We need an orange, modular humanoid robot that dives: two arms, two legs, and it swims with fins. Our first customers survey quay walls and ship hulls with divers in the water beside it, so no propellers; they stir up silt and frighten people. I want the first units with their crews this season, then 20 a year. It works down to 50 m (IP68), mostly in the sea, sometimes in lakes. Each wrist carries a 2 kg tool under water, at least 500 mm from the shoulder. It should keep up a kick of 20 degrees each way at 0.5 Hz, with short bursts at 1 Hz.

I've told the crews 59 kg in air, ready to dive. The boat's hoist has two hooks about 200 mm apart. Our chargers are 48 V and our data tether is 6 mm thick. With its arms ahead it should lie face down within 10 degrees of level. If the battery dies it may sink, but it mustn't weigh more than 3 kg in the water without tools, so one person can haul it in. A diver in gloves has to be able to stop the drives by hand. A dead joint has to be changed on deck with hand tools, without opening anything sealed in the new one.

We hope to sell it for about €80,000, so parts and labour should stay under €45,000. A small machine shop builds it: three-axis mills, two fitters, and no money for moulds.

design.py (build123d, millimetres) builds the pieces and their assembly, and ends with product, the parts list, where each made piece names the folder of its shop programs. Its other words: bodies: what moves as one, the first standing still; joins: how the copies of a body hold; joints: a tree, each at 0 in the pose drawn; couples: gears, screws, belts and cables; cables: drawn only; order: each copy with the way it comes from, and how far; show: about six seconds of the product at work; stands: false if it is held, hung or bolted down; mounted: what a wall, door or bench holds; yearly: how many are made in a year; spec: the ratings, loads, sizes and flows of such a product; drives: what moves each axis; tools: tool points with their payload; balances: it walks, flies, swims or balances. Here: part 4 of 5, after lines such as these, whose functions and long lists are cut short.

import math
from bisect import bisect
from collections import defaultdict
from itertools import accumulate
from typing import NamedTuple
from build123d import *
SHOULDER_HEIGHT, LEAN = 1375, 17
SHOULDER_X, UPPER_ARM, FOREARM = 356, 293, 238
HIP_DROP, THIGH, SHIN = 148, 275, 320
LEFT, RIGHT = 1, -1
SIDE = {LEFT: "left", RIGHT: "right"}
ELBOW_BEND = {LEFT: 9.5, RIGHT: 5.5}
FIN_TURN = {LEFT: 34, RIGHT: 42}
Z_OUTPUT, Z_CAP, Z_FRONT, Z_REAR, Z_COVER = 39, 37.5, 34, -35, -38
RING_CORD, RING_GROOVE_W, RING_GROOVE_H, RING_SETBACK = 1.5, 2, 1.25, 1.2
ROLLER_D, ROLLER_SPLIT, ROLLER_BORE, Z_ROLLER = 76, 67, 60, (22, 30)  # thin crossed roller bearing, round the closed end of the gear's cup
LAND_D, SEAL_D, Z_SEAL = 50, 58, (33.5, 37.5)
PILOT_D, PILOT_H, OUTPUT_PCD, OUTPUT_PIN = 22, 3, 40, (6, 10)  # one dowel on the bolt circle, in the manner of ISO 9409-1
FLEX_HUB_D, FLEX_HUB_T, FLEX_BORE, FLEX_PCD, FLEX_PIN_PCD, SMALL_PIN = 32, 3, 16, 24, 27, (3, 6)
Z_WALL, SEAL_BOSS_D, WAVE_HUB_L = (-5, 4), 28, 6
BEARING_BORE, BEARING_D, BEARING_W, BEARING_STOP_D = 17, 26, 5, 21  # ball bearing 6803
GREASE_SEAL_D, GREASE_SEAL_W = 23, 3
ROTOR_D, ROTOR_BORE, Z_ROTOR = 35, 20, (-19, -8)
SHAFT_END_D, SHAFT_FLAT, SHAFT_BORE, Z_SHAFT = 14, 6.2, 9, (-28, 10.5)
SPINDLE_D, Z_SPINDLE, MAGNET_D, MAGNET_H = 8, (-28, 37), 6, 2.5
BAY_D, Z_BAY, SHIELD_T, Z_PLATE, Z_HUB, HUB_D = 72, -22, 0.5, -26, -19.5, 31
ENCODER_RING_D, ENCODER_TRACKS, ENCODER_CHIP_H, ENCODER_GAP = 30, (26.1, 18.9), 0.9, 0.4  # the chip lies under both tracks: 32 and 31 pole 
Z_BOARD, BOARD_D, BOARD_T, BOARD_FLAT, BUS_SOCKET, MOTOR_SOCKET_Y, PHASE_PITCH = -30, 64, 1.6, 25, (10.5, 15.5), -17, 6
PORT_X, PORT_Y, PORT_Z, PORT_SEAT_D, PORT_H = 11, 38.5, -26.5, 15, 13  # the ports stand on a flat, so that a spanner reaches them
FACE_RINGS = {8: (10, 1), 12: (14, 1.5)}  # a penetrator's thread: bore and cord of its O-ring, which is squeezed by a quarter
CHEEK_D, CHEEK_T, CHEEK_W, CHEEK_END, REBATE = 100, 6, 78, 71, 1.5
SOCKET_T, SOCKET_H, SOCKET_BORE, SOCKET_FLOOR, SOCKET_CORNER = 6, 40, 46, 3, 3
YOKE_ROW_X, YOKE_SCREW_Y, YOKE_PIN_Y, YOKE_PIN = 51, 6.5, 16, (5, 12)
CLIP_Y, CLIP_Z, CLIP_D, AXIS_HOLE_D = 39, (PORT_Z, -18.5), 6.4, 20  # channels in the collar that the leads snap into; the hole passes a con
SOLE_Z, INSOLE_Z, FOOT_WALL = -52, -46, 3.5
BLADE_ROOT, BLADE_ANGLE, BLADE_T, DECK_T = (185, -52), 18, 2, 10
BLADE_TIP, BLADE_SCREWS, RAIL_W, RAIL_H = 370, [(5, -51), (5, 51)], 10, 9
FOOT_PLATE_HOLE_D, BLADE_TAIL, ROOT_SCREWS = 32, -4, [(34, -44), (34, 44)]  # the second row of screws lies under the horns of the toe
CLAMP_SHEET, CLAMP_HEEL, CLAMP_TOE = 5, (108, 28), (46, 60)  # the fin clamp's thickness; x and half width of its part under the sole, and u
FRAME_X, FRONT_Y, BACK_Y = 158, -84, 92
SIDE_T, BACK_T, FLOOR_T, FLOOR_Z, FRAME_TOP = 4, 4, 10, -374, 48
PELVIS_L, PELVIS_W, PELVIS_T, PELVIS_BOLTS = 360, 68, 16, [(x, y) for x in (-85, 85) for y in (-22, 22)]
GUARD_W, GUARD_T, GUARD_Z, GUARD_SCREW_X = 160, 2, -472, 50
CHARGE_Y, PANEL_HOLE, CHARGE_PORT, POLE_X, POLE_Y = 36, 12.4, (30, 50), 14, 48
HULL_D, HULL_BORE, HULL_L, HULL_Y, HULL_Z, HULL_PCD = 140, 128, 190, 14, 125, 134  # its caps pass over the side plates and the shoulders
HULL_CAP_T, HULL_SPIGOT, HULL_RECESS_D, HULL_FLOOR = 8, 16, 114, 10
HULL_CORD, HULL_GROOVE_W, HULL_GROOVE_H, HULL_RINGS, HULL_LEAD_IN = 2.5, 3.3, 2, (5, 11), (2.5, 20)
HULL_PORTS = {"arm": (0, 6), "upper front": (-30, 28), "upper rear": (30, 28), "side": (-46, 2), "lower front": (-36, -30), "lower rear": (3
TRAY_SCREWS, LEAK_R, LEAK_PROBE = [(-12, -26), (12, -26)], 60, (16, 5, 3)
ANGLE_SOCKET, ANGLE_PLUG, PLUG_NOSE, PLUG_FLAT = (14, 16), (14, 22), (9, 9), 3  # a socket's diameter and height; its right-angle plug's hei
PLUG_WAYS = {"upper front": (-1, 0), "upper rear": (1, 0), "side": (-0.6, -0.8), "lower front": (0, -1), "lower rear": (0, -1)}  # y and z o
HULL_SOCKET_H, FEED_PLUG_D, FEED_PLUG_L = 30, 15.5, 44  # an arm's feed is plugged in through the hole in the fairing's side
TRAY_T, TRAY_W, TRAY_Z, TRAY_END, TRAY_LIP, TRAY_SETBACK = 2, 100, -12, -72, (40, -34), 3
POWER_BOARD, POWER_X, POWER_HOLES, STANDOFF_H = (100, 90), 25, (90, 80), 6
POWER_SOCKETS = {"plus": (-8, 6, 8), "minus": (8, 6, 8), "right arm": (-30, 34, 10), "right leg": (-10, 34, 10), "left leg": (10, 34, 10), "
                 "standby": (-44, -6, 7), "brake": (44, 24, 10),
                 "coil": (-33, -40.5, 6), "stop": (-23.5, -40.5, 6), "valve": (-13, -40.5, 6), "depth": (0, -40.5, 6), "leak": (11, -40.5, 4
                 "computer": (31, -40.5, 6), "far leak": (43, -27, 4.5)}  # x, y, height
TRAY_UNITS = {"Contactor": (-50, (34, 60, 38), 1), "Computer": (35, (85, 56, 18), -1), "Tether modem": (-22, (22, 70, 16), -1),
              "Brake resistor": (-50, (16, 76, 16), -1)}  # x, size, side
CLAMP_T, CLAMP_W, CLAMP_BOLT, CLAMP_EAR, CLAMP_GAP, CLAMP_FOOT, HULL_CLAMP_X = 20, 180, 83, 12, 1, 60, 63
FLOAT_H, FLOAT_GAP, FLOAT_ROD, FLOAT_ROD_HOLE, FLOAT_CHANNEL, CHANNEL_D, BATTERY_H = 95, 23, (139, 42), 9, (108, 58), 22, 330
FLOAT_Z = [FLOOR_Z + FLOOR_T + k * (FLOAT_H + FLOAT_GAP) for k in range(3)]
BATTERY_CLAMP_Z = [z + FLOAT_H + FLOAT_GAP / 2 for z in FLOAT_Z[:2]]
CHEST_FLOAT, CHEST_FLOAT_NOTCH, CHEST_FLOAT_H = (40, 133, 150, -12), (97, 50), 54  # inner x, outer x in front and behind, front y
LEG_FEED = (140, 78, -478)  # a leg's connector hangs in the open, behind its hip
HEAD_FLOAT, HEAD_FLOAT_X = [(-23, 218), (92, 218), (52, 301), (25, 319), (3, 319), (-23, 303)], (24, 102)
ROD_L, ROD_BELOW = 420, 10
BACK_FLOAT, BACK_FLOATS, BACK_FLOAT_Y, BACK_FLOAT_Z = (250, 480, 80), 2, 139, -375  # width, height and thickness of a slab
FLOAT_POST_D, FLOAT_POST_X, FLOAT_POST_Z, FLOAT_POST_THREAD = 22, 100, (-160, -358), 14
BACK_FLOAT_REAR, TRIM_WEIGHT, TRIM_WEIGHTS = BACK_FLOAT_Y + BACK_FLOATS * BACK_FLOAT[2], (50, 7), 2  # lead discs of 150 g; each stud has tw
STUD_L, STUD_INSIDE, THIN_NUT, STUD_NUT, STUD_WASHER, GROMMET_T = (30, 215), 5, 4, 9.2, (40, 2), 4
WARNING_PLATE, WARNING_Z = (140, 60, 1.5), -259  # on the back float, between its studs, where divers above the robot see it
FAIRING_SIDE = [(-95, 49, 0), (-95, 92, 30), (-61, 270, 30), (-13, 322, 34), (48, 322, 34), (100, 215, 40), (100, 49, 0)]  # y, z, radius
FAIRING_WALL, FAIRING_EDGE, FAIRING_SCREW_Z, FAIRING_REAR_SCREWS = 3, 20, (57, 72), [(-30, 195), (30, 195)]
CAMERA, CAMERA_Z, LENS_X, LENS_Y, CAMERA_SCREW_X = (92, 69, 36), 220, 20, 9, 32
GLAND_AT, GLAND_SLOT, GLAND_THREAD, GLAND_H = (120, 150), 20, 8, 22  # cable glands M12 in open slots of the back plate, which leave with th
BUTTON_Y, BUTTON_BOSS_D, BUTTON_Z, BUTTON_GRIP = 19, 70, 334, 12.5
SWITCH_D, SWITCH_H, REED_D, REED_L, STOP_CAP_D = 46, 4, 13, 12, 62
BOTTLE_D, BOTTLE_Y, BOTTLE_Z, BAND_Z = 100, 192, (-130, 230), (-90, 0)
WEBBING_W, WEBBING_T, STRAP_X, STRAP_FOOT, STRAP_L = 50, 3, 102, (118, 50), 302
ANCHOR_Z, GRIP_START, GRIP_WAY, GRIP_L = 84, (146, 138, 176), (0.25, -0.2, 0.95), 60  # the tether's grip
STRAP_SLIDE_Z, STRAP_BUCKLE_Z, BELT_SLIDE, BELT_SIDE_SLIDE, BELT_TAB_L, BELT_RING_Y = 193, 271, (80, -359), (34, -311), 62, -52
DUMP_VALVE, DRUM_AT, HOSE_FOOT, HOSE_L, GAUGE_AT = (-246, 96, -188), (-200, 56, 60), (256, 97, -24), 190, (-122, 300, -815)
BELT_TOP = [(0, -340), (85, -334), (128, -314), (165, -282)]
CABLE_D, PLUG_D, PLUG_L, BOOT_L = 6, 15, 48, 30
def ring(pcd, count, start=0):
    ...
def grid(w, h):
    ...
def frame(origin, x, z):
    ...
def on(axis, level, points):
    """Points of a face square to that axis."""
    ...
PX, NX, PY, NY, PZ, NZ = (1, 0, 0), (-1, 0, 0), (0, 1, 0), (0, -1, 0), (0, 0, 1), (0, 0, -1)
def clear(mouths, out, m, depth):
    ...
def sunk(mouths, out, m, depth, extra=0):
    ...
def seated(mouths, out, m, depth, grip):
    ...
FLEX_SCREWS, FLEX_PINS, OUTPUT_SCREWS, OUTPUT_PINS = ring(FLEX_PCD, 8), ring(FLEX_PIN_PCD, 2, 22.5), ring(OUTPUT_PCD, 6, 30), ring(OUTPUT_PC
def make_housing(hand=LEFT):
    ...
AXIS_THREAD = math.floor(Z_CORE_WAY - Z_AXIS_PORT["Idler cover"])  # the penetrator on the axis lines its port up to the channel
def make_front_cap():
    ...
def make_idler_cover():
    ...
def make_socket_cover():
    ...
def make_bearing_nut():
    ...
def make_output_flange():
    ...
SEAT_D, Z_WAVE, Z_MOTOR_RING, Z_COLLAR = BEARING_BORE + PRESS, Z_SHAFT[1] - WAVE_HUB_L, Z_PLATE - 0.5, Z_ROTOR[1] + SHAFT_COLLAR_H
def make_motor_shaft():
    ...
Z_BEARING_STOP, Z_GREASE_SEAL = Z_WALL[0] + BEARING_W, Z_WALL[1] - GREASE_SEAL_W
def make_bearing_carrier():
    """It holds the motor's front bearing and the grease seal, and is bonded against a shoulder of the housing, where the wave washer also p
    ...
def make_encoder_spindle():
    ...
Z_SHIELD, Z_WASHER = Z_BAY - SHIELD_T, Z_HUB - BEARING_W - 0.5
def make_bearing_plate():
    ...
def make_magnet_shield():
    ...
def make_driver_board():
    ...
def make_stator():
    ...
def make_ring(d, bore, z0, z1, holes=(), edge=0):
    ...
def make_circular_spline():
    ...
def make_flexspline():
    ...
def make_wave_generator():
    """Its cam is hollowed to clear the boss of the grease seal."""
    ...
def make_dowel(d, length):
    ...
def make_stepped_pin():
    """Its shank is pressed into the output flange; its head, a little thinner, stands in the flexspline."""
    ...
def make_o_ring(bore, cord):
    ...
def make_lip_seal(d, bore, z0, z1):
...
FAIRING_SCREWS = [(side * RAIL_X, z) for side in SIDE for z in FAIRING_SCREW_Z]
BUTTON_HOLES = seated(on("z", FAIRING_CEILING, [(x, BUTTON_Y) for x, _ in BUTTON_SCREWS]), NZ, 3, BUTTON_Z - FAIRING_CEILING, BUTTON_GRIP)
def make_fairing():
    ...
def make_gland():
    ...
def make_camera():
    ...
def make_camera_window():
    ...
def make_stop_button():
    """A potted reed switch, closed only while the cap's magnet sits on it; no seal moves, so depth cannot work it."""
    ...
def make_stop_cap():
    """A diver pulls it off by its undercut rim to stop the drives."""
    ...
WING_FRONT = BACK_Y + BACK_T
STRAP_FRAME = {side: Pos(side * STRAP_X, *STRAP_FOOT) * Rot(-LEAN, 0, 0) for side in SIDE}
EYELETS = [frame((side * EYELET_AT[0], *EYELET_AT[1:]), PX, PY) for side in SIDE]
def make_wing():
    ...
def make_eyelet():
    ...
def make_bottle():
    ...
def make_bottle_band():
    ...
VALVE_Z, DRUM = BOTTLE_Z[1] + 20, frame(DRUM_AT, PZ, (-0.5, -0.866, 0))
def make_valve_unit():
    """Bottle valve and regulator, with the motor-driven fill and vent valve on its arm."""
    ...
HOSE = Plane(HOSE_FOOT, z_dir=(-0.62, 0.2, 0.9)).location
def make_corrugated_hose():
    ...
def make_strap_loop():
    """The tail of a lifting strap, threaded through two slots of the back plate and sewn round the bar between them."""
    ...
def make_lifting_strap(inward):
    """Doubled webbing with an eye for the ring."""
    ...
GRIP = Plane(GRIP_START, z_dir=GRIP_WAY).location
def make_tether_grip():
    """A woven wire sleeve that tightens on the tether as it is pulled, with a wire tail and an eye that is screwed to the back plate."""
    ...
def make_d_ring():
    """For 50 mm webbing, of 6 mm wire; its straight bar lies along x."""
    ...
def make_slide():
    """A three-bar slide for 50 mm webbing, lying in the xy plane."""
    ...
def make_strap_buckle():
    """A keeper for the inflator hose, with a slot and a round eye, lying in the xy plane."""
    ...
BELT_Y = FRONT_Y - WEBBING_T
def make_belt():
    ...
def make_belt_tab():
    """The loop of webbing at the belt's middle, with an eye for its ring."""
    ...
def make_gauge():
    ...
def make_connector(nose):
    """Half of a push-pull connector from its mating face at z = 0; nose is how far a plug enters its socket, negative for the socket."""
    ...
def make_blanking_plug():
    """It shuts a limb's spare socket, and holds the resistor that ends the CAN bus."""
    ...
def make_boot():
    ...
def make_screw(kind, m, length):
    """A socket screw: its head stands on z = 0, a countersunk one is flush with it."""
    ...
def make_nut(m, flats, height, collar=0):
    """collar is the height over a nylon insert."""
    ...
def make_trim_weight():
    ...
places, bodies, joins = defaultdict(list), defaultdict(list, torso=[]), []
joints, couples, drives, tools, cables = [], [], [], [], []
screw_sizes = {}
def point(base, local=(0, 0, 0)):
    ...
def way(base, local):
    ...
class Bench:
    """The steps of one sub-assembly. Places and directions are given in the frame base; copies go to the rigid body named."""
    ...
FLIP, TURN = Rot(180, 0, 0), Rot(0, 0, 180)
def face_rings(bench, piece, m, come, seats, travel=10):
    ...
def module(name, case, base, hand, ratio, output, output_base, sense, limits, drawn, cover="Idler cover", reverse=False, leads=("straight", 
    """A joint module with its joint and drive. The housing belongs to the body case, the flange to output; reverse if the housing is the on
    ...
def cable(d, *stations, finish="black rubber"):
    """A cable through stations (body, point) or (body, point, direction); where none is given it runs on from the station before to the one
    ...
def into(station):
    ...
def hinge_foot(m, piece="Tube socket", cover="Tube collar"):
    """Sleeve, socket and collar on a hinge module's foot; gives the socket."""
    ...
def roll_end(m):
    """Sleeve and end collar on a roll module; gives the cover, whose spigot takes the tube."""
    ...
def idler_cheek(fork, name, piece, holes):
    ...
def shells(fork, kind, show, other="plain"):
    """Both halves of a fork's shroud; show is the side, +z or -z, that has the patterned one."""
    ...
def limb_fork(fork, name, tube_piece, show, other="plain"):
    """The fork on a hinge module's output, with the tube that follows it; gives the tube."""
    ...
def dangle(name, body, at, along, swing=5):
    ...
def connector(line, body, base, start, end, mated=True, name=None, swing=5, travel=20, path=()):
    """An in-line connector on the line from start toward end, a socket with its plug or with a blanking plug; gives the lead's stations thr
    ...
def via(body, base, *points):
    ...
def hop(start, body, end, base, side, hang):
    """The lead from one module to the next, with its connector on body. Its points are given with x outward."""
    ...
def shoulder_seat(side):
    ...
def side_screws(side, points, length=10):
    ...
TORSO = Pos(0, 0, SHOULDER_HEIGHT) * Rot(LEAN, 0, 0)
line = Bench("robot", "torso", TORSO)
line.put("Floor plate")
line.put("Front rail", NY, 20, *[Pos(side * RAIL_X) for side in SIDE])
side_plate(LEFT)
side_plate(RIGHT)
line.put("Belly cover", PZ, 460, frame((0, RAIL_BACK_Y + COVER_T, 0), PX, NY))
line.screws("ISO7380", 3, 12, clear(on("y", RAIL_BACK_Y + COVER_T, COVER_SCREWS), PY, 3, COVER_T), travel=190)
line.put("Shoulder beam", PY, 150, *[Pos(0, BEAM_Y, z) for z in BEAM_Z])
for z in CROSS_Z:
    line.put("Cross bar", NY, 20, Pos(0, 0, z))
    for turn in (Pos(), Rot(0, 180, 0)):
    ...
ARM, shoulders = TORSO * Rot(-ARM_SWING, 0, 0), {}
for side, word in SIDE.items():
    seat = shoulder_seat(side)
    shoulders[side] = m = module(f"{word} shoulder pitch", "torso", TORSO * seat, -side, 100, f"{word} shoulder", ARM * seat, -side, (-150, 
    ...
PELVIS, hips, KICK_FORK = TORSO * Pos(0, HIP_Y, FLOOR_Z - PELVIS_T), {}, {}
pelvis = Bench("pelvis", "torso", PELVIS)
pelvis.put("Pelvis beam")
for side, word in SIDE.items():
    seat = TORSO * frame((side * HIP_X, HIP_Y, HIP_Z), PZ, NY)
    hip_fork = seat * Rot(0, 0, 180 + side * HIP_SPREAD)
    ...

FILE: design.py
pelvis.screws("ISO4762", 5, 16, PELVIS_BEAM_HOLES[0])
line.take(pelvis, NZ, 20)
line.at(PELVIS).screws("ISO4762", 6, 16, PELVIS_BEAM_HOLES[1])
guard = Bench("pelvis guard", "torso", TORSO)
guard.put("Pelvis guard")
guard.put("Anode", PZ, 10, *[Pos(x, y, GUARD_Z) for x, y in ANODE_SCREWS])
guard.screws("ISO7380", 5, 20, clear(on("z", GUARD_Z - GUARD_T, ANODE_SCREWS), NZ, 5, GUARD_T))
guard.put("Anode nut", PZ, 12, *[Pos(x, y, GUARD_Z + 8) for x, y in ANODE_SCREWS])
guard.put("Charge socket", NZ, 14, Pos(0, CHARGE_Y, GUARD_Z - GUARD_T) * FLIP)
guard.put("Panel nut", PZ, 14, Pos(0, CHARGE_Y, GUARD_Z))
line.take(guard, NZ, 120)
for y, out in ((RAIL_BACK_Y - GUARD_T, NY), (REAR_RAIL_Y + GUARD_T, PY)):
    line.screws("ISO7380", 4, 10, clear(on("y", y, GUARD_SCREWS), out, 4, GUARD_T))

# ---------------------------------------------------------------- electronics hull, battery and floats
HULL = TORSO * Pos(0, HULL_Y, HULL_Z)
HULL_ENDS = {side: HULL * frame((side * HULL_L / 2, 0, 0), (0, side, 0), (side, 0, 0)) for side in SIDE}
caps, plug_seats = {}, {}
for side, word in SIDE.items():
    caps[side] = cap = Bench(f"{word} hull cap", "torso", HULL_ENDS[side])
    lid = cap.put("Hull cap")
    cap.put("Hull O ring", None, 0, *[Pos(0, 0, -z) for z in HULL_RINGS], in_place="opened")
    ports = {name: Pos(y if name == "side" else side * y, z, HULL_CAP_T) for name, (y, z) in HULL_PORTS.items()}
    face_rings(cap, "Hull port O ring", 12, PZ, ports.values())
    if side == RIGHT:
        cap.put("Depth sensor", PZ, 16, ports.pop("lower front"))
        cap.put("Vacuum plug", PZ, 16, ports.pop("side"))
    # A probe at each end of the chest side, which is lowest as the robot swims, and one at the side that is lowest as it hangs
    for turn in (-90 * side, 0)[:1 + (side == LEFT)]:
        cap.put("Leak probe", NZ, 10, Rot(0, 0, turn) * Pos(0, -LEAK_R, -HULL_SPIGOT) * FLIP, join=(lid, "glue"))
    cap.put("Hull socket", PZ, 16, ports.pop("arm"))
    for name, port in ports.items():
        kind, (y, z) = "Power" if name in POLES else "Angle", PLUG_WAYS[name]
        seat = port * frame((0, 0, 0), (side * y, z, 0), PZ)
        cap.put(f"{kind} socket", PZ, 16, seat)
        plug_seats[side, name] = kind, cap.base * seat * Pos(0, 0, ANGLE_SOCKET[1])
tray = caps[LEFT].at(HULL)
tray.put("Tray", NX, 30)
tray.screws("ISO4762", 3, 8, clear(on("x", TRAY_START - TRAY_T, TRAY_SCREWS), NX, 3, TRAY_T))
POWER_Z = TRAY_Z + STANDOFF_H + 4
tray.put("Standoff", PZ, 10, *[Pos(x, y, TRAY_Z) for x, y in POWER_SCREWS])
tray.screws("ISO7380", 3, 6, clear(on("z", TRAY_Z - TRAY_T, POWER_SCREWS), NZ, 3, TRAY_T))
for name in TRAY_UNITS:
    up = TRAY_UNITS[name][2]
    tray.put(name, (0, 0, up), 10)
    tray.screws("ISO7380", 3, 8, clear(on("z", TRAY_Z - TRAY_T * (up > 0), UNIT_SCREWS[name]), (0, 0, -up), 3, TRAY_T))
tray.put("Power board", PZ, 10, Pos(POWER_X, 0, POWER_Z))
tray.screws("ISO7380", 3, 6, clear(on("z", POWER_Z + BOARD_T, POWER_SCREWS), PZ, 3, BOARD_T))

STACK_TOP = FLOAT_Z[-1] + FLOAT_H
FLOAT_TOP = STACK_TOP + CHEST_FLOAT_H
LAYERS = [("Float", z, FLOAT_H) for z in FLOAT_Z] + [("Spacer float", z + FLOAT_H, FLOAT_GAP) for z in FLOAT_Z[:2]] + [("Chest float", STACK_TOP, CHEST_FLOAT_H)]
for piece, z, height in sorted(LAYERS, key=lambda layer: layer[1]):
    line.put(piece, PY, 180, Pos(0, 0, z), Pos(0, 0, z + height) * Rot(0, 180, 0))
line.put("Rear rail", PY, 20, *[Pos(side * REAR_RAIL_X) for side in SIDE])
for side in SIDE:
    side_screws(side, REAR_RAIL_SCREWS)
line.put("Tie rod", PZ, ROD_L + 110, *[Pos(x, y, FLOOR_Z - ROD_BELOW + ROD_L) for x, y in RODS])
line.put("Tie nut", NZ, 16, *[Pos(x, y, FLOOR_Z) * FLIP for x, y in RODS])
line.put("Float washer", PZ, 60, *[Pos(x, y, FLOAT_TOP) for x, y in RODS])
line.put("Tie nut", PZ, 60, *[Pos(x, y, FLOAT_TOP + 1.6) for x, y in RODS])
# A leg feed's socket comes down the floats' channel and through the floor plate, and is mated in the open.
FEEDS = {side: connector(line, "torso", TORSO, *[(side * LEG_FEED[0], LEG_FEED[1], LEG_FEED[2] + k) for k in (1, -1)], name=f"{word} leg feed",
                         path=[(side * (FLOAT_CHANNEL[0] - LEG_FEED[0]), FLOAT_CHANNEL[1] + 2 - LEG_FEED[1], 0), (0, 0, 600)]) for side, word in SIDE.items()}


def clamp_on(plate, saddle_holes, clamps, piece, place):
    """Two saddles on a half of the back, and the battery or the hull strapped into them."""
    plate.put("Hull saddle", NY, 10, *clamps)
    plate.screws("ISO10642", 5, 16, saddle_holes)
    held = plate.put(piece, NY, 80, place)
    for seat in clamps:
        clamp = plate.at(TORSO * seat)
        clamp.put("Hull strap", NY, 80, join=(held, "clamp"))
        clamp.screws("ISO4762", 5, 25, HULL_STRAP_HOLES[0])


def on_studs(bench, piece, y, studs, come=PY, travel=STUD_L[1]):
    bench.put(piece, come, travel, *[frame(at, PX, come) for at in on("y", y, studs)])


def angle_plug(kind, seat):
    """Pushes a right-angle plug home; gives the station at which its lead leaves."""
    line.at(seat).put(f"{kind} plug", PZ, 12)
    return "torso", point(seat, (ANGLE_PLUG[1], 0, ANGLE_PLUG[0] / 2)), way(seat, PX)


back = Bench("back", "torso", TORSO)
back_plate = back.put("Back plate")
clamp_on(back, BACK_PLATE_HOLES[1], [Pos(side * HULL_CLAMP_X, HULL_Y, HULL_Z) * Rot(0, 90, 0) for side in SIDE], "Hull tube", frame((0, HULL_Y, HULL_Z), PY, PX))
line.take(back, PY, 180)
line.screws("ISO10642", 5, 14, BACK_PLATE_HOLES[0])
# The hull is opened where it lies: with the fairing off and its plugs pulled, the left cap draws the tray out over the shoulder.
for side in SIDE:
    line.take(caps[side], (side, 0, 0), 180 if side == LEFT else 25)
    line.at(HULL_ENDS[side]).screws("ISO4762", 3, 14, HULL_CAP_HOLES[0])
HULL_PLUGS = {port: angle_plug(*seat) for port, seat in plug_seats.items()}
line.put("Cable gland", PY, 14, *[frame(at, PX, PY) for at in on("y", WING_FRONT, GLANDS.values())])
line.put("Panel nut", NY, 8, *[frame(at, PX, NY) for at in on("y", BACK_Y, GLANDS.values())])

# The battery slides in from behind on its plate, and its three plugs follow: two through the hand hole, one through the open side of the pelvis guard.
pack = Bench("battery", "torso", TORSO)
pack.put("Battery plate")
pack.put("Wing stud", PY, 20, *[frame(at, PX, NY) for at in on("y", BACK_Y - STUD_INSIDE, WING_STUDS)])
on_studs(pack, "Stud lock nut", BACK_Y, WING_STUDS, NY, 10)
on_studs(pack, "Stud lock nut", WING_FRONT, WING_STUDS, PY, 30)
on_studs(pack, "Float post", WING_FRONT, FLOAT_POSTS, PY, 10)
pack.screws("ISO7380", 8, 16, clear(on("y", BACK_Y, FLOAT_POSTS), NY, 8, BACK_T))
clamp_on(pack, BATTERY_PLATE_HOLES[1], [Pos(0, HULL_Y, z) for z in BATTERY_CLAMP_Z], "Battery", Pos(0, HULL_Y, FLOOR_TOP))
line.take(pack, PY, 180)
line.screws("ISO10642", 5, 14, BATTERY_PLATE_HOLES[0])
POLE_PLUGS = {port: angle_plug("Power", TORSO * frame((*at, FLOOR_TOP + BATTERY_H + ANGLE_SOCKET[1]), NY, PZ)) for port, at in POLES.items()}

line.put("Charge plug", None, 0, Pos(*CHARGE_PORT, FLOOR_TOP) * FLIP, path=[(0, 0, -36), (200, 0, 0)])


def hull_port(side, name, z):
    y, height = HULL_PORTS[name]
    return "torso", point(HULL_ENDS[side], (side * y, height, z)), way(HULL_ENDS[side], PZ)


# ---------------------------------------------------------------- arms
# How the leads hang, in the arm's frame with x outward: points that stay with the module, points that go with the next link, the connector's two ends, points after it.
# Wherever a loop is within a fork's reach it lies behind the fork.
ARM_LEADS = {
    LEFT: [([(170, 10, 104)], [], ((222, 48, 131), (308, 68, 118)), [(356, 63, 98), (342, 34, 72)]),
           ([(358, 87, 26)], [(385, 85, 64), (424, 86, 42)], ((455, 92, -54), (478, 86, -150)), [(474, 72, -214), (448, 73, -253), (408, 96, -230), (389, 51, -207)]),
           ([(372, 78, -291)], [(450, 58, -286), (500, 52, -326)], ((486, 36, -392), (448, 18, -480)), []),
           ([(404, -12, -538)], [], ((439, -12, -594), (464, -12, -635)), [])],
    RIGHT: [([(178, 20, 108)], [], ((242, 48, 127), (338, 68, 119)), [(382, 70, 96), (346, 46, 80)]),
            ([(352, 89, 31)], [(382, 92, 65), (415, 91, 37)], ((440, 90, -40), (484, 80, -122)), [(498, 62, -197), (458, 68, -242), (414, 77, -222), (397, 43, -213)]),
            ([(378, 88, -291)], [(441, 56, -277), (492, 60, -303)], ((500, 36, -376), (481, 18, -470)), []),
            ([(430, -12, -538)], [], ((478, -12, -573), (515, -12, -605)), [])]}
for side, word in SIDE.items():
    shoulder, upper, fore, wrist = (f"{word} {part}" for part in ("shoulder", "upper arm", "forearm", "wrist"))
    a1 = shoulders[side]
    link = line.at(ARM * shoulder_seat(side) * Pos(0, 0, Z_OUTPUT), shoulder)
    link.put("Shoulder hub", PZ, 25)
    link.screws("ISO4762", 4, 12, SHOULDER_HUB_HOLES[0])
    link = link.at(link.base * Pos(0, 0, LINK_START))
    link.put("Shoulder tube", PZ, 35)
    upper_fork = ARM * frame((side * SHOULDER_X, 0, 0), NZ, NY)
    a2 = module(f"{word} shoulder spread", shoulder, ARM * frame((side * SHOULDER_X, 0, 0), (-side, 0, 0), NY), -side, 100, upper, upper_fork, side, (-10, 150),
                0, leads=("straight", "axis"))
    hinge_foot(a2, "Shoulder socket", "Shoulder plate")
    link.take(a2.bench, PZ, 40)
    for holes in SHOULDER_TUBE_HOLES:
        link.screws("ISO10642", 4, 10, holes, LINK_SINK)
    limb = limb_fork(line.at(upper_fork, upper), f"{word} shoulder", "Upper arm tube", 1, "rear")

    fore_fork = upper_fork * Pos(UPPER_ARM) * Rot(0, 0, -side * ELBOW_BEND[side])
    a3 = module(f"{word} elbow", upper, upper_fork * Pos(UPPER_ARM) * TURN, -side, 80, fore, fore_fork, -side, (-100, 100), ELBOW_BEND[side],
                leads=("low", "axis"))
    joins.append([limb, hinge_foot(a3), "glue"])
    line.at(upper_fork).take(a3.bench, PX, SOCKET_H + 5)
    limb = limb_fork(line.at(fore_fork, fore), f"{word} elbow", "Forearm tube", 1, "rear")

    hand = fore_fork * frame((FOREARM, 0, 0), PZ, PX)
    a4 = module(f"{word} wrist roll", fore, hand, -side, 50, wrist, hand, side, (-150, 150), 0, "Socket cover")
    joins.append([limb, roll_end(a4), "glue"])
    line.at(fore_fork).take(a4.bench, PX, SOCKET_H + 5)
    tools.append({"on": f"Output flange-{len(places['Output flange'])}", "at": point(hand, (0, 0, Z_OUTPUT)), "payload_kg": 2})

    cable(CABLE_D, hull_port(side, "arm", HULL_CAP_T + HULL_SOCKET_H + FEED_PLUG_L), *via("torso", TORSO, (side * 201, 6, 111)), *a1.inlet(0))
    hops = [(a1.outlet(1), shoulder, a2.inlet(0)), (a2.outlet(1), upper, a3.inlet(0)), (a3.outlet(1), fore, a4.inlet(1)), (a4.outlet(0), fore, [])]
    for ends, hang in zip(hops, ARM_LEADS[side]):
        hop(*ends, ARM, side, hang)

# ---------------------------------------------------------------- legs
# How the leads hang, from the shoulder line, upright, with x outward.
UPRIGHT = Pos(0, 0, SHOULDER_HEIGHT)
HIP_LEAD = ([(72, 161, -423), (80, 192, -416), (92, 238, -402)], [], ((100, 272, -460), (112, 288, -552)), [(134, 270, -612)])
THIGH_LEAD = ([], [], ((166, 219, -632), (162, 202, -728)), [])
SHIN_LEADS = {LEFT: [([(187, 196, -765), (212, 204, -802)], [(198, 214, -870)], ((186, 212, -950), (207, 180, -1038)), [(230, 150, -1112)]),
                     ([(226, 184, -1146)], [], ((262, 236, -1248), (277, 250, -1296)), [])],
              RIGHT: [([(187, 196, -765), (212, 204, -802)], [(198, 224, -872)], ((194, 228, -956), (222, 200, -1042)), [(236, 160, -1110)]),
                      ([(228, 184, -1150)], [], ((279, 232, -1240), (296, 246, -1290)), [])]}
for side, word in SIDE.items():
    hip, thigh, shin, foot = (f"{word} {part}" for part in ("hip", "thigh", "shin", "foot"))
    kick_fork = KICK_FORK[side]
    upper = kick_fork * Rot(0, 0, 180 + side * LEAN)
    l2 = module(f"{word} hip kick", thigh, upper, -side, 80, hip, kick_fork, side, (-30, 90), LEAN, reverse=True)
    spigot = hinge_foot(l2)
    driven = l2.bench.at(kick_fork, hip)
    driven.put("Fork cheek", PZ, 10)
    driven.screws("ISO10642", 4, 12, FORK_CHEEK_HOLES[0])
    fork = line.at(kick_fork, hip)
    fork.take(l2.bench, NX, 25)
    idler_cheek(fork, f"{word} hip kick", "Fork cheek", FORK_CHEEK_HOLES)
    shells(fork, "Hip", -1)
    limb = line.at(upper, thigh).put("Thigh tube", PX, SOCKET_H + 5, frame((FOOT_END, 0, 0), PY, PX), join=(spigot, "glue"))

    knee_fork = upper * Pos(THIGH)
    l3 = module(f"{word} knee", thigh, knee_fork * TURN, side, 80, shin, knee_fork, -side, (0, 100), 0, leads=("low", "low"))
    joins.append([limb, hinge_foot(l3), "glue"])
    line.at(upper).take(l3.bench, PX, SOCKET_H + 5)
    limb = limb_fork(line.at(knee_fork, shin), f"{word} knee", "Shin tube", -1)

    ankle = knee_fork * frame((SHIN, 0, 0), (0, -side, 0), PX)
    turned_out = ankle * Rot(0, 0, -side * FIN_TURN[side])
    l4 = module(f"{word} fin turn", shin, ankle, side, 50, foot, turned_out, -side, (-90, 90), FIN_TURN[side], "Socket cover")
    joins.append([limb, roll_end(l4), "glue"])
    line.at(knee_fork).take(l4.bench, PX, SOCKET_H + 5)
    heel = line.at(turned_out * Pos(0, 0, Z_OUTPUT) * Rot(0, 180, 0), foot)
    heel.put("Ankle hub", NZ, 10)
    heel.screws("ISO4762", 4, 12, clear(on("z", -CHEEK_T, OUTPUT_SCREWS), NZ, 4, CHEEK_T))
    fin = Bench(f"{word} fin", foot, heel.base)
    fin.put("Foot")
    fin.put("Foot plate", PX, 250, Pos(0, 0, INSOLE_Z))
    vane = Bench(f"{word} blade", foot, heel.base * BLADE)
    blade = vane.put("Fin blade")
    vane.put("Fin rail", PY, 14, join=(blade, "glue"))
    vane.put("Fin rail", NY, 14, Pos(0, 0, -BLADE_T) * FLIP, join=(blade, "glue"))
    vane.put("Fin tip trim", PX, 14, join=(blade, "glue"))
    vane.put("Fin clamp", NZ, 12, BLADE.inverse())
    toe = fin.at(vane.base)
    for bench, row, top, length in ((vane, ROOT_SCREWS, 0, 16), (toe, BLADE_SCREWS, DECK_T, 25)):
        if bench is toe:
            toe.take(vane, NZ, 20)
        bench.put("Fin washer", PZ, 6, *[Pos(x, y, top) for x, y in row])
        bench.screws("ISO7380", 4, length, clear(on("z", top + 0.8, row), PZ, 4, top))
        bench.put("Fin nut", NZ, 14, *[Pos(x, y, -BLADE_T - CLAMP_SHEET) * FLIP for x, y in row])
    fin.screws("ISO7380", 5, 16, SOLE_HOLES)
    heel.take(fin, NZ, 55)
    heel.screws("ISO10642", 5, 20, sunk(on("z", SOLE_Z, ANKLE_SCREWS), NZ, 5, 7))

    (x, y), l1 = FLOAT_CHANNEL, hips[side]
    drop = [("torso", point(TORSO, (side * x, y + 3, z)), way(TORSO, NZ)) for z in (FLOAT_TOP, FLOOR_TOP + 30)]
    loop = [(side * x, y, z) for x, y, z in ((118, 66, -582), (100, 52, -552), (92, 46, -470), (86, 44, -432), (64, 26, -420))]
    cable(CABLE_D, HULL_PLUGS[side, "lower rear"], *drop, *via("torso", TORSO, (side * 116, 64, FLOOR_Z - 4)), *FEEDS[side], *via("torso", TORSO, *loop), *l1.inlet(0))
    hops = [(l1.outlet(1), hip, l2.inlet(1)), (l2.outlet(0), thigh, l3.inlet(1)), (l3.outlet(0), shin, l4.inlet(1)), (l4.outlet(0), shin, [])]
    for ends, hang in zip(hops, [HIP_LEAD, THIGH_LEAD, *SHIN_LEADS[side]]):
        hop(*ends, UPRIGHT, side, hang)

# ---------------------------------------------------------------- head and diving gear
head = Bench("head", "torso", TORSO)
fairing = head.put("Fairing")
eye = head.at(TORSO * FACE)
eye.step(eye.copies("Stereo camera") + eye.copies("Camera window", Pos(-LENS_X, LENS_Y), Pos(LENS_X, LENS_Y)), PZ, 45)
eye.screws("ISO4762", 4, 10, clear(on("z", -CAMERA[2] - WELL_T, CAMERA_SCREWS), NZ, 4, WELL_T))
stop = head.at(TORSO * Pos(0, BUTTON_Y, BUTTON_Z))
stop.step(stop.copies("Stop button") + stop.copies("Stop cap"), PZ, 16)
head.screws("ISO4762", 3, 16, BUTTON_HOLES)
head.put("Head float", NZ, 280, *[frame((x, 0, 0), PY, PX) for x in (HEAD_FLOAT_X[0], -HEAD_FLOAT_X[1])], join=(fairing, "glue"))
line.take(head, PZ, 180)  # its two leads are long enough to be plugged in with it held up so far
line.screws("ISO4762", 3, 16, seated(on("y", FAIRING_SIDE[0][0], FAIRING_SCREWS), NY, 3, FRONT_Y - FAIRING_SIDE[0][0], 8))
line.screws("ISO7380", 3, 8, clear(on("y", FAIRING_SIDE[-1][0], FAIRING_REAR_SCREWS), PY, 3, 4))
for side in SIDE:
    line.at(HULL_ENDS[side]).put("Feed plug", PZ, 70, Pos(*HULL_PORTS["arm"], HULL_CAP_T + HULL_SOCKET_H))
line.put("Tether grip", PY, 20)
line.screws("ISO7380", 6, 8, BACK_PLATE_HOLES[2], sink=-2)

for side, word in SIDE.items():
    hanger = line.at(TORSO * STRAP_FRAME[side])
    line.put("Strap loop", None, 0, Pos(side * STRAP_X), join=(back_plate, "linked"), in_place="threaded")
    strap = hanger.copies(f"Lifting strap {word}")
    fittings = hanger.copies("Lifting ring", Pos(0, 0, STRAP_L)) + hanger.copies("Strap slide", frame((0, -WEBBING_T, STRAP_SLIDE_Z), PZ, NY))
    if side == RIGHT:
        fittings += hanger.copies("Strap buckle", frame((0, -WEBBING_T, STRAP_BUCKLE_Z), PX, NY))
    hanger.step(strap + fittings, PZ, 20)
line.step(line.copies("Wing") + line.copies("Wing eyelet", *EYELETS), PY, 60)
WING_WEB = WING_FRONT + THIN_NUT + GROMMET_T
on_studs(line, "Stud washer", WING_WEB, WING_STUDS)
on_studs(line, "Stud nut", WING_WEB + STUD_WASHER[1], WING_STUDS)
BOTTLE = Pos(0, BOTTLE_Y)
bands = line.copies("Bottle band", *[BOTTLE * Pos(0, 0, z) for z in BAND_Z])
line.step(bands, PY, 10)
bottle = line.put("Air bottle", PZ, 180, BOTTLE)
joins += [[band, bottle, "clamp"] for band in bands]
line.put("Valve unit", PZ, 30, BOTTLE * Pos(0, 0, VALVE_Z))
line.at(TORSO * HOSE).put("Corrugated hose", PZ, 20)
line.put("Float stud", PY, 20, *[frame(at, PX, NY) for at in on("y", WING_FRONT + FLOAT_POST_L - FLOAT_POST_THREAD + 2, FLOAT_POSTS)])
on_studs(line, "Stud washer", BACK_FLOAT_Y - STUD_WASHER[1], FLOAT_POSTS)
for k in range(BACK_FLOATS):
    line.put("Back float", PY, STUD_L[1], frame((0, BACK_FLOAT_Y + k * BACK_FLOAT[2], BACK_FLOAT_Z), NX, PY))
on_studs(line, "Stud washer", BACK_FLOAT_REAR, FLOAT_POSTS)
for k, piece in enumerate(["Trim weight"] * TRIM_WEIGHTS + ["Stud nut"]):
    on_studs(line, piece, BACK_FLOAT_REAR + STUD_WASHER[1] + k * TRIM_WEIGHT[1], FLOAT_POSTS)
line.put("Warning plate", PY, 10, frame((0, BACK_FLOAT_REAR, WARNING_Z), NX, PY), join=(f"Back float-{BACK_FLOATS}", "glue"))
line.put("Belt", in_place="tied")
line.put("Webbing slide", NY, 10, *[frame((side * BELT_SLIDE[0], BELT_Y, BELT_SLIDE[1]), (1, 0, side * 0.2), NY) for side in SIDE])
line.put("Webbing slide", PX, 10, frame((FRAME_X + 1 + WEBBING_T, *BELT_SIDE_SLIDE), PY, PX))
EYE = Pos(0, -3 - WEBBING_T, 0)
TAB = Pos(0, BELT_Y, BELT_TOP[0][1] - BELT_TAB_L)
line.step(line.copies("Belt tab", TAB) + line.copies("Belt ring", TAB * EYE * FLIP), NY, 10)
for side in SIDE:
    TAB = Pos(side * (FRAME_X + 1 + WEBBING_T), BELT_RING_Y, BELT_TOP[-1][1] - WEBBING_W / 2 - 2) * Rot(0, 0, side * 90) * Rot(0, side * 90, 0)
    line.step(line.copies("Belt tab", TAB) + line.copies("Belt ring", TAB * EYE * Rot(150, 0, 0)), (side, 0, 0), 10)
GAUGE = UPRIGHT * Pos(*GAUGE_AT)
line.at(GAUGE, dangle("gauge", "torso", point(GAUGE), NZ)).put("Pressure gauge", NZ, 10)

# Supply rails:
#   48 V, 48 A: battery, by two 10 mm2 leads with a plug at each end, which go on inside the hull to ring lugs on M5 terminals;
#     plus through the contactor, minus straight to the power board.
#   48 V, 12 A on each limb, behind a 15 A blade fuse (58 V, breaks 1 kA): a plugged feed, then from module to module; the last has a spare outlet.
#     The 6 mm lead has two 0.5 mm2 cores for each pole, a CAN pair and a screen; each core has its own contact of 6.5 A in plugs and connectors.
#     The drivers hold a limb's draw to 10 A, which is three motors at their rated power, or all four at peak torque at rest.
#   The battery is charged through the socket under the pelvis, and gives current only while that socket's key plug is in; its leads are unplugged dead.
#   12 V, 3 A and 5 V, 3 A: the power board's converters, ahead of the contactor, for valve unit and coil, and for computer, camera and modem.
# Each motor (4.2 A, 13.4 A peak) hangs on its module's driver board by three leads; both encoder chips and a pair of leak electrodes sit on that board.
# The boards hold the arms to rated torque; the peak listed for an arm's drive is what its motor could give.
# There are no brakes and no fans. Above 57 V the power board switches the brake resistor across the bus, whether the contactor is open or shut.
# The bus is precharged through 4.7 ohms (12 A at most, dying away in 5 ms), and the contactor closes only when it is within 4 V of the battery.
#   The drivers start at 33 V and then idle at 1 W each, which leaves the bus 1.9 V under an empty battery (42 V), and 1.4 V under a full one.
# The stop button feeds the contactor's coil and the precharge switch; the computer also opens both on a leak in hull or module, or a lost link, and stays on.
# Camera and modem go to the computer; depth sensor, leak probes and valve unit to the power board. Arms and legs have a CAN bus each.
# Every lead outside the hull ends there in a keyed plug. On each board, plugs are alike only where their pins are alike.
# The leads' screens, potted to each penetrator and carried through the connectors' shells, bond every housing and the hull to the frame and its anodes.
UP, REAR = way(TORSO, PZ), way(TORSO, PY)
POWER_LEADS = {"lower front": [(16, 4, 10), (36, -8, 33), (96, -10, 35), (122, -20, 50)], "side": [(-14, 4, 10), (2, -14, 36), (50, -26, 36), (108, -40, 40), (126, -57, 76)]}
for port, stations in POWER_LEADS.items():
    cable(7, POLE_PLUGS[port], *via("torso", TORSO, *stations), into(HULL_PLUGS[LEFT, port]))
cable(5, ("torso", point(TORSO, (*CHARGE_PORT, FLOOR_TOP - FEED_PLUG_L)), way(TORSO, NZ)),
      *via("torso", TORSO, (26, 32, -436), (10, -6, -444), (-22, -26, -432), (-44, 2, -418), (-26, 30, -418)), ("torso", point(TORSO, (0, CHARGE_Y, GUARD_Z - GUARD_T + HULL_FLOOR)), way(TORSO, NZ)))
cable(2, ("torso", point(TORSO, (*ANODE_SCREWS[2], GUARD_Z + 18)), UP), ("torso", point(TORSO, (*PELVIS_SCREWS[2], FLOOR_Z - PELVIS_T)), UP), finish="green plastic")
HEAD_LOOP = [(126, -62, 132), (122, -68, 92), (102, -68, 66), (83, -68, 92), (84, -64, 160), (82, -40, 198), (56, -10, 207)]  # spare lead, which hangs in front of the hull
cable(5, HULL_PLUGS[LEFT, "upper front"], *via("torso", TORSO, *HEAD_LOOP, (20, 8, 214)), ("torso", point(TORSO * FACE, (0, 18, -CAMERA[2])), way(TORSO * FACE, PZ)))
cable(4, HULL_PLUGS[RIGHT, "upper front"], *via("torso", TORSO, *[(-x, y, z) for x, y, z in HEAD_LOOP], (-22, 6, 210), (-4, 16, 240)),
      ("torso", point(TORSO, (0, BUTTON_Y, BUTTON_Z - 24)), UP), ("torso", point(TORSO, (0, BUTTON_Y, BUTTON_Z - REED_L)), UP))
GRIPS = {side: [("torso", point(TORSO, (x, WING_FRONT + y, z)), REAR) for y in (-GLAND_THREAD, GLAND_H)] for side, (x, z) in GLANDS.items()}
TETHER = [(180, 28, 274), (222, 22, 208), (262, 36, 70), (277, 62, -43), (282, 100, -160), (287, 170, -330), (266, 240, -466), (186, 330, -562), (60, 410, -545),
          (-110, 400, -550), (-138, 380, -650), (-126, 355, -800), (-95, 360, -985), (-46, 380, -1112), (-10, 380, -1017), (-8, 380, -795), (-27, 380, -730),
          (-58, 380, -804), (-58, 380, -936), (-100, 380, -994), (-144, 380, -980)]
cable(6, HULL_PLUGS[LEFT, "upper rear"], *GRIPS[LEFT],
      *[("torso", point(TORSO * GRIP, (0, 0, z)), way(TORSO * GRIP, PZ)) for z in (0, GRIP_L)], *via("torso", UPRIGHT, *TETHER), finish="#1f6fd0 plastic")
cable(5, HULL_PLUGS[RIGHT, "upper rear"], *GRIPS[RIGHT], *via("torso", TORSO, (-146, 144, 160), (-168, 235, 226)),
      ("torso", point(TORSO * BOTTLE, (-150, 61, VALVE_Z + 40)), UP))
cable(9, ("torso", point(TORSO * BOTTLE, (0, 21, VALVE_Z + 36)), REAR), *via("torso", TORSO, (-20, 262, 250), (-138, 226, -60), (-146, 170, -400)),
      ("torso", point(GAUGE, (0, 0, 120)), NZ), ("gauge", point(GAUGE, (0, 0, -20)), NZ))
cable(9, ("torso", point(TORSO * BOTTLE, (0, -21, VALVE_Z + 36)), way(TORSO, NY)), *via("torso", TORSO, (26, 136, 266), (100, 126, 196)),
      ("torso", point(TORSO * HOSE, (0, 0, HOSE_L)), way(TORSO * HOSE, NZ)))


def socket_on_board(name):
    x, y, height = POWER_SOCKETS[name]
    return (POWER_X + x, y, POWER_Z + BOARD_T + height), NZ


def hull_lead(d, start, *points, colour="grey"):
    """A lead inside the hull, grey if it has several cores. It starts at a socket (side, name) or at (point, direction), and ends at (point, direction)."""
    def station(at, along):
        return "torso", point(HULL, at), way(HULL, along)

    first = [into(hull_port(*start, Z_HULL_FLOOR))] if start[0] in SIDE else [station(*start)]
    cable(d, *first, *via("torso", HULL, *points[:-1]), station(*points[-1]), finish=f"{colour} plastic")


def spare_turn(name, radius):
    """A turn of lead in the right cap's recess, 280 mm or more: the lead is plugged in while the tray stands outside the tube, and is coiled before that cap is shut."""
    y, z = HULL_PORTS[name]
    first = math.degrees(math.atan2(z, y)) + 50
    sweep_angle = 330 + (90 - first) % 360
    count = round(sweep_angle / 45)
    return [(11 - TRAY_START + 5 * k / count, *ring(2 * radius, 1, first + sweep_angle * k / count)[0]) for k in range(count + 1)]


hull_lead(3.6, (LEFT, "arm"), (76, 6, 18), (60, 26, 30), socket_on_board("left arm"))
hull_lead(3.6, (RIGHT, "arm"), *spare_turn("arm", 40), (-56, 0, 44), (-14, 24, 36), socket_on_board("right arm"))
hull_lead(3.6, (LEFT, "lower rear"), (70, 48, -24), (58, 56, -10), (48, 54, 12), (38, 42, 26), socket_on_board("left leg"))
hull_lead(3.6, (RIGHT, "lower rear"), *spare_turn("lower rear", 44), (-56, 4, 50), (0, 22, 42), socket_on_board("right leg"))
hull_lead(7, (LEFT, "lower front"), (50, -44, -29), (5, -53, -20), (-28, -56, 2), (-44, -42, 26), ((-50, -12, 29.5), PY), colour="red")
hull_lead(7, (LEFT, "side"), (72, -42, 12), (54, -26, 32), (37, -4, 32), socket_on_board("minus"), colour="black")
hull_lead(7, ((-50, 14, 29.5), PX), (-4, 8, 36), socket_on_board("plus"), colour="red")
hull_lead(3, ((-50, 38, -22), PY), (-38, 55, -12), (-10, 52, 18), (40, 36, 38), socket_on_board("brake"))
hull_lead(2, ((-33, -10, 16), PX), socket_on_board("standby"))
hull_lead(2, ((-33, -24, 16), PX), (-14, -36, 18), socket_on_board("coil"))
hull_lead(2, (LEFT, "upper front"), (80, -46, 16), (72, -55, -10), (64, -46, -23), ((60, -28, -24), PY))
hull_lead(2, (LEFT, "upper rear"), (20, 42, 38), (-26, 48, 22), (-30, 55, -8), (-24, 47, -21), ((-22, 35, -22), NY))
hull_lead(2, (RIGHT, "upper front"), *spare_turn("upper front", 48), (-50, -16, 46), (-8, -38, 26), socket_on_board("stop"))
hull_lead(2, (RIGHT, "upper rear"), *spare_turn("upper rear", 51), (-50, -10, 52), (-20, -22, 42), (6, -36, 26), socket_on_board("valve"))
hull_lead(2, ((-TRAY_START, *HULL_PORTS["lower front"]), PX), *spare_turn("lower front", 54), (-50, -6, 56), (-10, -28, 42), (18, -40, 24), socket_on_board("depth"))
PROBE_X = HULL_L / 2 - HULL_SPIGOT - LEAK_PROBE[2]  # the probes lie in parallel on one input
hull_lead(2, ((PROBE_X, 0, -LEAK_R), NX), (68, -20, -55), (66, -46, -38), (68, -58, -14), ((PROBE_X, -LEAK_R, -4), PX))
hull_lead(2, ((PROBE_X, -LEAK_R, 4), NX), (62, -57, 12), (42, -50, 22), socket_on_board("leak"))
hull_lead(2, ((-PROBE_X, -LEAK_R, 0), PX), (-70, -52, 2), (-72, -40, -8), *spare_turn("side", 36), (-54, -18, 50), (20, -34, 42), (58, -30, 28), socket_on_board("far leak"))
hull_lead(2, ((-22, -35, -22), NY), (-8, -48, -20), (20, -55, -10), (40, -52, 14), socket_on_board("modem"))
hull_lead(2, ((48, -28, -22), NY), (50, -46, -22), (54, -55, -8), (55, -50, 14), socket_on_board("computer"))
hull_lead(2, ((-11, 0, -22), PX), ((-7.5, 0, -22), PX))


def each(name, piece):
    """The piece at each of its places."""
    return [piece.moved(place) for place in places[name]]


if __name__ == "__main__":
    assembly = Compound(children=[
        *each("Housing left", make_housing(LEFT)),  # Housing left
        *each("Housing right", make_housing(RIGHT)),  # Housing right
        *each("Front cap", make_front_cap()),  # Front cap
        *each("Idler cover", make_idler_cover()),  # Idler cover
        *each("Socket cover", make_socket_cover()),  # Socket cover
        *each("Bearing plate", make_bearing_plate()),  # Bearing plate
        *each("Bearing carrier", make_bearing_carrier()),  # Bearing carrier

        *each("Encoder spindle", make_encoder_spindle()),  # Encoder spindle
        *each("Output flange", make_output_flange()),  # Output flange
        *each("Bearing nut", make_bearing_nut()),  # Bearing nut
        *each("Motor shaft", make_motor_shaft()),  # Motor shaft
        *each("Magnet shield", make_magnet_shield()),  # Magnet shield
        *each("Driver board", make_driver_board()),  # Driver board
        *each("Fork cheek", make_fork_cheek()),  # Fork cheek
        *each("Hip cheek", make_hip_cheek()),  # Hip cheek
        *each("Fork base", make_fork_base()),  # Fork base
        *each("Tube socket", make_tube_socket()),  # Tube socket
        *each("Shoulder hub", make_shoulder_hub()),  # Shoulder hub
        *each("Shoulder socket", make_shoulder_socket()),  # Shoulder socket
        *each("Shoulder bracket", make_shoulder_bracket()),  # Shoulder bracket
        *each("Idler bush", make_idler_bush()),  # Idler bush
        *each("Hip yoke", make_hip_yoke()),  # Hip yoke
        *each("Shoulder tube", make_shoulder_tube()),  # Shoulder tube
        *each("Ankle hub", make_ankle_hub()),  # Ankle hub
        *each("Foot plate", make_foot_plate()),  # Foot plate
        *each("Fin clamp", make_fin_clamp()),  # Fin clamp
        *each("Hinge sleeve left", make_hinge_sleeve(LEFT)),  # Hinge sleeve left
        *each("Hinge sleeve right", make_hinge_sleeve(RIGHT)),  # Hinge sleeve right
        *each("Roll sleeve left", make_roll_sleeve(LEFT)),  # Roll sleeve left
        *each("Roll sleeve right", make_roll_sleeve(RIGHT)),  # Roll sleeve right
        *each("Shoulder sleeve left", make_shoulder_sleeve(LEFT)),  # Shoulder sleeve left
        *each("Shoulder sleeve right", make_shoulder_sleeve(RIGHT)),  # Shoulder sleeve right
        *each("Tube collar", make_tube_collar()),  # Tube collar
        *each("Shoulder plate", make_shoulder_plate()),  # Shoulder plate
        *each("End collar", make_end_collar()),  # End collar
        *each("Fork shell", make_fork_shell()),  # Fork shell
        *each("Hip cap", make_hip_cap()),  # Hip cap
        *each("Fairing", make_fairing()),  # Fairing
        *each("Fork shell plain", make_fork_shell(patterned=False)),  # Fork shell plain
        *each("Fork shell rear", make_fork_shell(patterned=False, hole=AXIS_HOLE_D)),  # Fork shell rear
        *each("Hip shell", make_fork_shell(collar=False)),  # Hip shell
        *each("Hip shell plain", make_fork_shell(patterned=False, collar=False)),  # Hip shell plain
        *each("Foot", make_foot()),  # Foot
        *each("Front rail", make_front_rail()),  # Front rail
        *each("Rear rail", make_rear_rail()),  # Rear rail
        *each("Cross bar", make_cross_bar()),  # Cross bar
        *each("Shoulder beam", make_shoulder_beam()),  # Shoulder beam
        *each("Bar bracket", make_bar_bracket()),  # Bar bracket
        *each("Back plate", make_back_plate()),  # Back plate
        *each("Battery plate", make_battery_plate()),  # Battery plate
        *each("Float post", make_float_post()),  # Float post
        *each("Floor plate", make_floor_plate()),  # Floor plate
        *each("Pelvis beam", make_pelvis_beam()),  # Pelvis beam
        *each("Side plate left", make_side_plate(LEFT)),  # Side plate left
        *each("Side plate right", make_side_plate(RIGHT)),  # Side plate right
        *each("Pelvis guard", make_pelvis_guard()),  # Pelvis guard
        *each("Belly cover", make_belly_cover()),  # Belly cover
        *each("Tray", make_tray()),  # Tray
        *each("Hull tube", make_hull_tube()),  # Hull tube
        *each("Hull cap", make_hull_cap()),  # Hull cap
        *each("Hull saddle", make_hull_saddle()),  # Hull saddle
        *each("Hull strap", make_hull_strap()),  # Hull strap
        *each("Float", make_float()),  # Float
        *each("Spacer float", make_spacer_float()),  # Spacer float
        *each("Chest float", make_chest_float()),  # Chest float
        *each("Head float", make_head_float()),  # Head float
        *each("Back float", make_back_float()),  # Back float
        *each("Power board", make_power_board()),  # Power board
        *each("Stator", make_stator()),  # Stator
        *each("Rotor", make_ring(ROTOR_D, ROTOR_BORE, *Z_ROTOR, edge=0.3)),  # Rotor
        *each("Circular spline i100", make_circular_spline()),  # Circular spline i100
        *each("Flexspline i100", make_flexspline()),  # Flexspline i100
        *each("Wave generator i100", make_wave_generator()),  # Wave generator i100
        *each("Circular spline i80", make_circular_spline()),  # Circular spline i80
        *each("Flexspline i80", make_flexspline()),  # Flexspline i80
        *each("Wave generator i80", make_wave_generator()),  # Wave generator i80
        *each("Circular spline i50", make_circular_spline()),  # Circular spline i50
        *each("Flexspline i50", make_flexspline()),  # Flexspline i50
        *each("Wave generator i50", make_wave_generator()),  # Wave generator i50
        *each("Output bearing inner", make_ring(ROLLER_SPLIT, ROLLER_BORE, *Z_ROLLER, edge=0.3)),  # Output bearing inner
        *each("Output bearing outer", make_ring(ROLLER_D, ROLLER_SPLIT + 0.4, *Z_ROLLER, edge=0.3)),  # Output bearing outer
        *each("Motor bearing inner", make_ring(19.9, BEARING_BORE, 0, BEARING_W, edge=0.2)),  # Motor bearing inner
        *each("Motor bearing outer", make_ring(BEARING_D, 20.4, 0, BEARING_W, edge=0.2)),  # Motor bearing outer
        *each("Wave washer", make_ring(BEARING_D - 0.4, BEARING_STOP_D, Z_WASHER, Z_WASHER + 0.5)),  # Wave washer
        *each("Grease seal", make_lip_seal(GREASE_SEAL_D, BEARING_BORE, Z_GREASE_SEAL, Z_WALL[1])),  # Grease seal
        *each("Rotary seal", make_lip_seal(SEAL_D, LAND_D, *Z_SEAL)),  # Rotary seal
        *each("Front O ring", make_o_ring(ROLLER_D - 2 * RING_GROOVE_H, RING_CORD)),  # Front O ring
        *each("Rear O ring", make_o_ring(BAY_D - 2 * RING_GROOVE_H, RING_CORD)),  # Rear O ring
        *each("Hull O ring", make_o_ring(HULL_GROOVE_D, HULL_CORD)),  # Hull O ring
        *each("Motor encoder ring", make_ring(ENCODER_RING_D, SHAFT_END_D, Z_BOARD + ENCODER_CHIP_H + ENCODER_GAP, Z_MOTOR_RING)),  # Motor encoder ring
        *each("Output encoder magnet", make_ring(MAGNET_D, 0, Z_SPINDLE[0], Z_SPINDLE[0] + MAGNET_H)),  # Output encoder magnet
        *each("Lead grommet", make_lead_grommet()),  # Lead grommet
        *each("Cable gland", make_gland()),  # Cable gland
        *each("Panel nut", make_nut(12, 15, 3)),  # Panel nut
        *each("Port O ring", make_o_ring(*FACE_RINGS[8])),  # Port O ring
        *each("Hull port O ring", make_o_ring(*FACE_RINGS[12])),  # Hull port O ring
        *each("Elbow penetrator", make_elbow_penetrator()),  # Elbow penetrator
        *each("Vacuum plug", make_port_plug(10)),  # Vacuum plug
        *each("Charge socket", make_port_plug(22)),  # Charge socket
        *each("Blanking plug", make_blanking_plug()),  # Blanking plug
        *each("Module penetrator", make_penetrator(8, 5, PORT_H, CABLE_D + 0.1, 5)),  # Module penetrator
        *each("Axis penetrator", make_penetrator(8, AXIS_THREAD, PORT_H, CABLE_D + 0.1, 5)),  # Axis penetrator
        *each("Depth sensor", make_penetrator(12, HULL_FLOOR, 14, 3, 5)),  # Depth sensor
        *each("Test plug", make_test_plug()),  # Test plug
        *each("Hull socket", make_hull_socket()),  # Hull socket
        *each("Feed plug", make_feed_plug()),  # Feed plug
        *each("Charge plug", make_feed_plug()),  # Charge plug
        *each("Angle socket", make_angle_socket()),  # Angle socket
        *each("Angle plug", make_angle_plug()),  # Angle plug
        *each("Power socket", make_angle_socket()),  # Power socket
        *each("Power plug", make_angle_plug()),  # Power plug
        *each("Upper arm tube", make_limb_tube("Upper arm tube")),  # Upper arm tube
        *each("Forearm tube", make_limb_tube("Forearm tube")),  # Forearm tube
        *each("Thigh tube", make_limb_tube("Thigh tube")),  # Thigh tube
        *each("Shin tube", make_limb_tube("Shin tube", 90)),  # Shin tube
        *each("Fin blade", make_fin_blade()),  # Fin blade
        *each("Fin rail", make_fin_rail()),  # Fin rail
        *each("Fin tip trim", make_fin_tip()),  # Fin tip trim
        *each("Cable socket", make_connector(-12)),  # Cable socket
        *each("Cable plug", make_connector(12)),  # Cable plug
        *each("Cable boot", make_boot()),  # Cable boot
        *each("Battery", make_battery()),  # Battery
        *each("Contactor", make_tray_unit("Contactor")),  # Contactor
        *each("Computer", make_tray_unit("Computer")),  # Computer
        *each("Tether modem", make_tray_unit("Tether modem")),  # Tether modem
        *each("Brake resistor", make_tray_unit("Brake resistor")),  # Brake resistor
        *each("Leak probe", make_leak_probe()),  # Leak probe
        *each("Standoff", make_standoff()),  # Standoff
        *each("Stereo camera", make_camera()),  # Stereo camera
        *each("Camera window", make_camera_window()),  # Camera window
        *each("Stop button", make_stop_button()),  # Stop button
        *each("Stop cap", make_stop_cap()),  # Stop cap
        *each("Tether grip", make_tether_grip()),  # Tether grip
        *each("Anode", make_anode()),  # Anode
        *each("Wing", make_wing()),  # Wing
        *each("Wing eyelet", make_eyelet()),  # Wing eyelet
        *each("Air bottle", make_bottle()),  # Air bottle
        *each("Bottle band", make_bottle_band()),  # Bottle band
        *each("Valve unit", make_valve_unit()),  # Valve unit
        *each("Corrugated hose", make_corrugated_hose()),  # Corrugated hose
        *each("Pressure gauge", make_gauge()),  # Pressure gauge
        *each("Lifting strap left", make_lifting_strap(-LEFT)),  # Lifting strap left
        *each("Lifting strap right", make_lifting_strap(-RIGHT)),  # Lifting strap right
        *each("Strap loop", make_strap_loop()),  # Strap loop
        *each("Belt", make_belt()),  # Belt
        *each("Belt tab", make_belt_tab()),  # Belt tab
        *each("Lifting ring", make_d_ring()),  # Lifting ring
        *each("Belt ring", make_d_ring()),  # Belt ring
        *each("Webbing slide", make_slide()),  # Webbing slide
        *each("Strap slide", make_slide()),  # Strap slide
        *each("Strap buckle", make_strap_buckle()),  # Strap buckle
        *each("Tie rod", make_ring(6, 0, -ROD_L, 0)),  # Tie rod
        *each("Float washer", make_ring(24, 6.4, 0, 1.6)),  # Float washer
        *each("Tie nut", make_nut(6, 10, 5.2, 7)),  # Tie nut
        *each("Anode nut", make_nut(5, 8, 4.7, 6.2)),  # Anode nut
        *each("Fin nut", make_nut(4, 7, 3.2, 5)),  # Fin nut
        *each("Fin washer", make_ring(9, 4.3, 0, 0.8)),  # Fin washer
        *each("Wing stud", make_ring(8, 0, -STUD_L[0], 0)),  # Wing stud
        *each("Float stud", make_ring(8, 0, -STUD_L[1], 0)),  # Float stud
        *each("Stud lock nut", make_nut(8, 13, THIN_NUT)),  # Stud lock nut
        *each("Stud nut", make_nut(8, 13, 6.8, STUD_NUT)),  # Stud nut
        *each("Stud washer", make_ring(STUD_WASHER[0], 8.4, 0, STUD_WASHER[1])),  # Stud washer
        *each("Trim weight", make_trim_weight()),  # Trim weight
        *each("Warning plate", flat_piece(grid(*WARNING_PLATE[:2]), WARNING_PLATE[2], radius=6)),  # Warning plate
        *each("Dowel pin 3x6", make_dowel(*SMALL_PIN)),  # Dowel pin 3x6
        *each("Stepped pin", make_stepped_pin()),  # Stepped pin
        *each("Dowel pin 5x12", make_dowel(*YOKE_PIN)),  # Dowel pin 5x12
        *each("Dowel pin 6x10", make_dowel(*OUTPUT_PIN)),  # Dowel pin 6x10
        *each("Sunk screw M3x10", make_screw(*screw_sizes["Sunk screw M3x10"])),  # Sunk screw M3x10
        *each("Sunk screw M4x10", make_screw(*screw_sizes["Sunk screw M4x10"])),  # Sunk screw M4x10
        *each("Sunk screw M4x12", make_screw(*screw_sizes["Sunk screw M4x12"])),  # Sunk screw M4x12
        *each("Sunk screw M4x20", make_screw(*screw_sizes["Sunk screw M4x20"])),  # Sunk screw M4x20
        *each("Sunk screw M5x12", make_screw(*screw_sizes["Sunk screw M5x12"])),  # Sunk screw M5x12
        *each("Sunk screw M5x14", make_screw(*screw_sizes["Sunk screw M5x14"])),  # Sunk screw M5x14
        *each("Sunk screw M5x16", make_screw(*screw_sizes["Sunk screw M5x16"])),  # Sunk screw M5x16
        *each("Sunk screw M5x20", make_screw(*screw_sizes["Sunk screw M5x20"])),  # Sunk screw M5x20
        *each("Cap screw M2.5x6", make_screw(*screw_sizes["Cap screw M2.5x6"])),  # Cap screw M2.5x6
        *each("Cap screw M2.5x10", make_screw(*screw_sizes["Cap screw M2.5x10"])),  # Cap screw M2.5x10
        *each("Cap screw M3x8", make_screw(*screw_sizes["Cap screw M3x8"])),  # Cap screw M3x8
        *each("Cap screw M3x12", make_screw(*screw_sizes["Cap screw M3x12"])),  # Cap screw M3x12
        *each("Cap screw M3x14", make_screw(*screw_sizes["Cap screw M3x14"])),  # Cap screw M3x14
        *each("Cap screw M3x16", make_screw(*screw_sizes["Cap screw M3x16"])),  # Cap screw M3x16
        *each("Cap screw M4x10", make_screw(*screw_sizes["Cap screw M4x10"])),  # Cap screw M4x10
        *each("Cap screw M4x12", make_screw(*screw_sizes["Cap screw M4x12"])),  # Cap screw M4x12
        *each("Cap screw M4x16", make_screw(*screw_sizes["Cap screw M4x16"])),  # Cap screw M4x16
        *each("Cap screw M5x8", make_screw(*screw_sizes["Cap screw M5x8"])),  # Cap screw M5x8
        *each("Cap screw M5x16", make_screw(*screw_sizes["Cap screw M5x16"])),  # Cap screw M5x16
        *each("Cap screw M5x20", make_screw(*screw_sizes["Cap screw M5x20"])),  # Cap screw M5x20
        *each("Cap screw M5x25", make_screw(*screw_sizes["Cap screw M5x25"])),  # Cap screw M5x25
        *each("Cap screw M6x16", make_screw(*screw_sizes["Cap screw M6x16"])),  # Cap screw M6x16
        *each("Button screw M3x6", make_screw(*screw_sizes["Button screw M3x6"])),  # Button screw M3x6
        *each("Button screw M3x8", make_screw(*screw_sizes["Button screw M3x8"])),  # Button screw M3x8
        *each("Button screw M3x12", make_screw(*screw_sizes["Button screw M3x12"])),  # Button screw M3x12
        *each("Button screw M4x10", make_screw(*screw_sizes["Button screw M4x10"])),  # Button screw M4x10
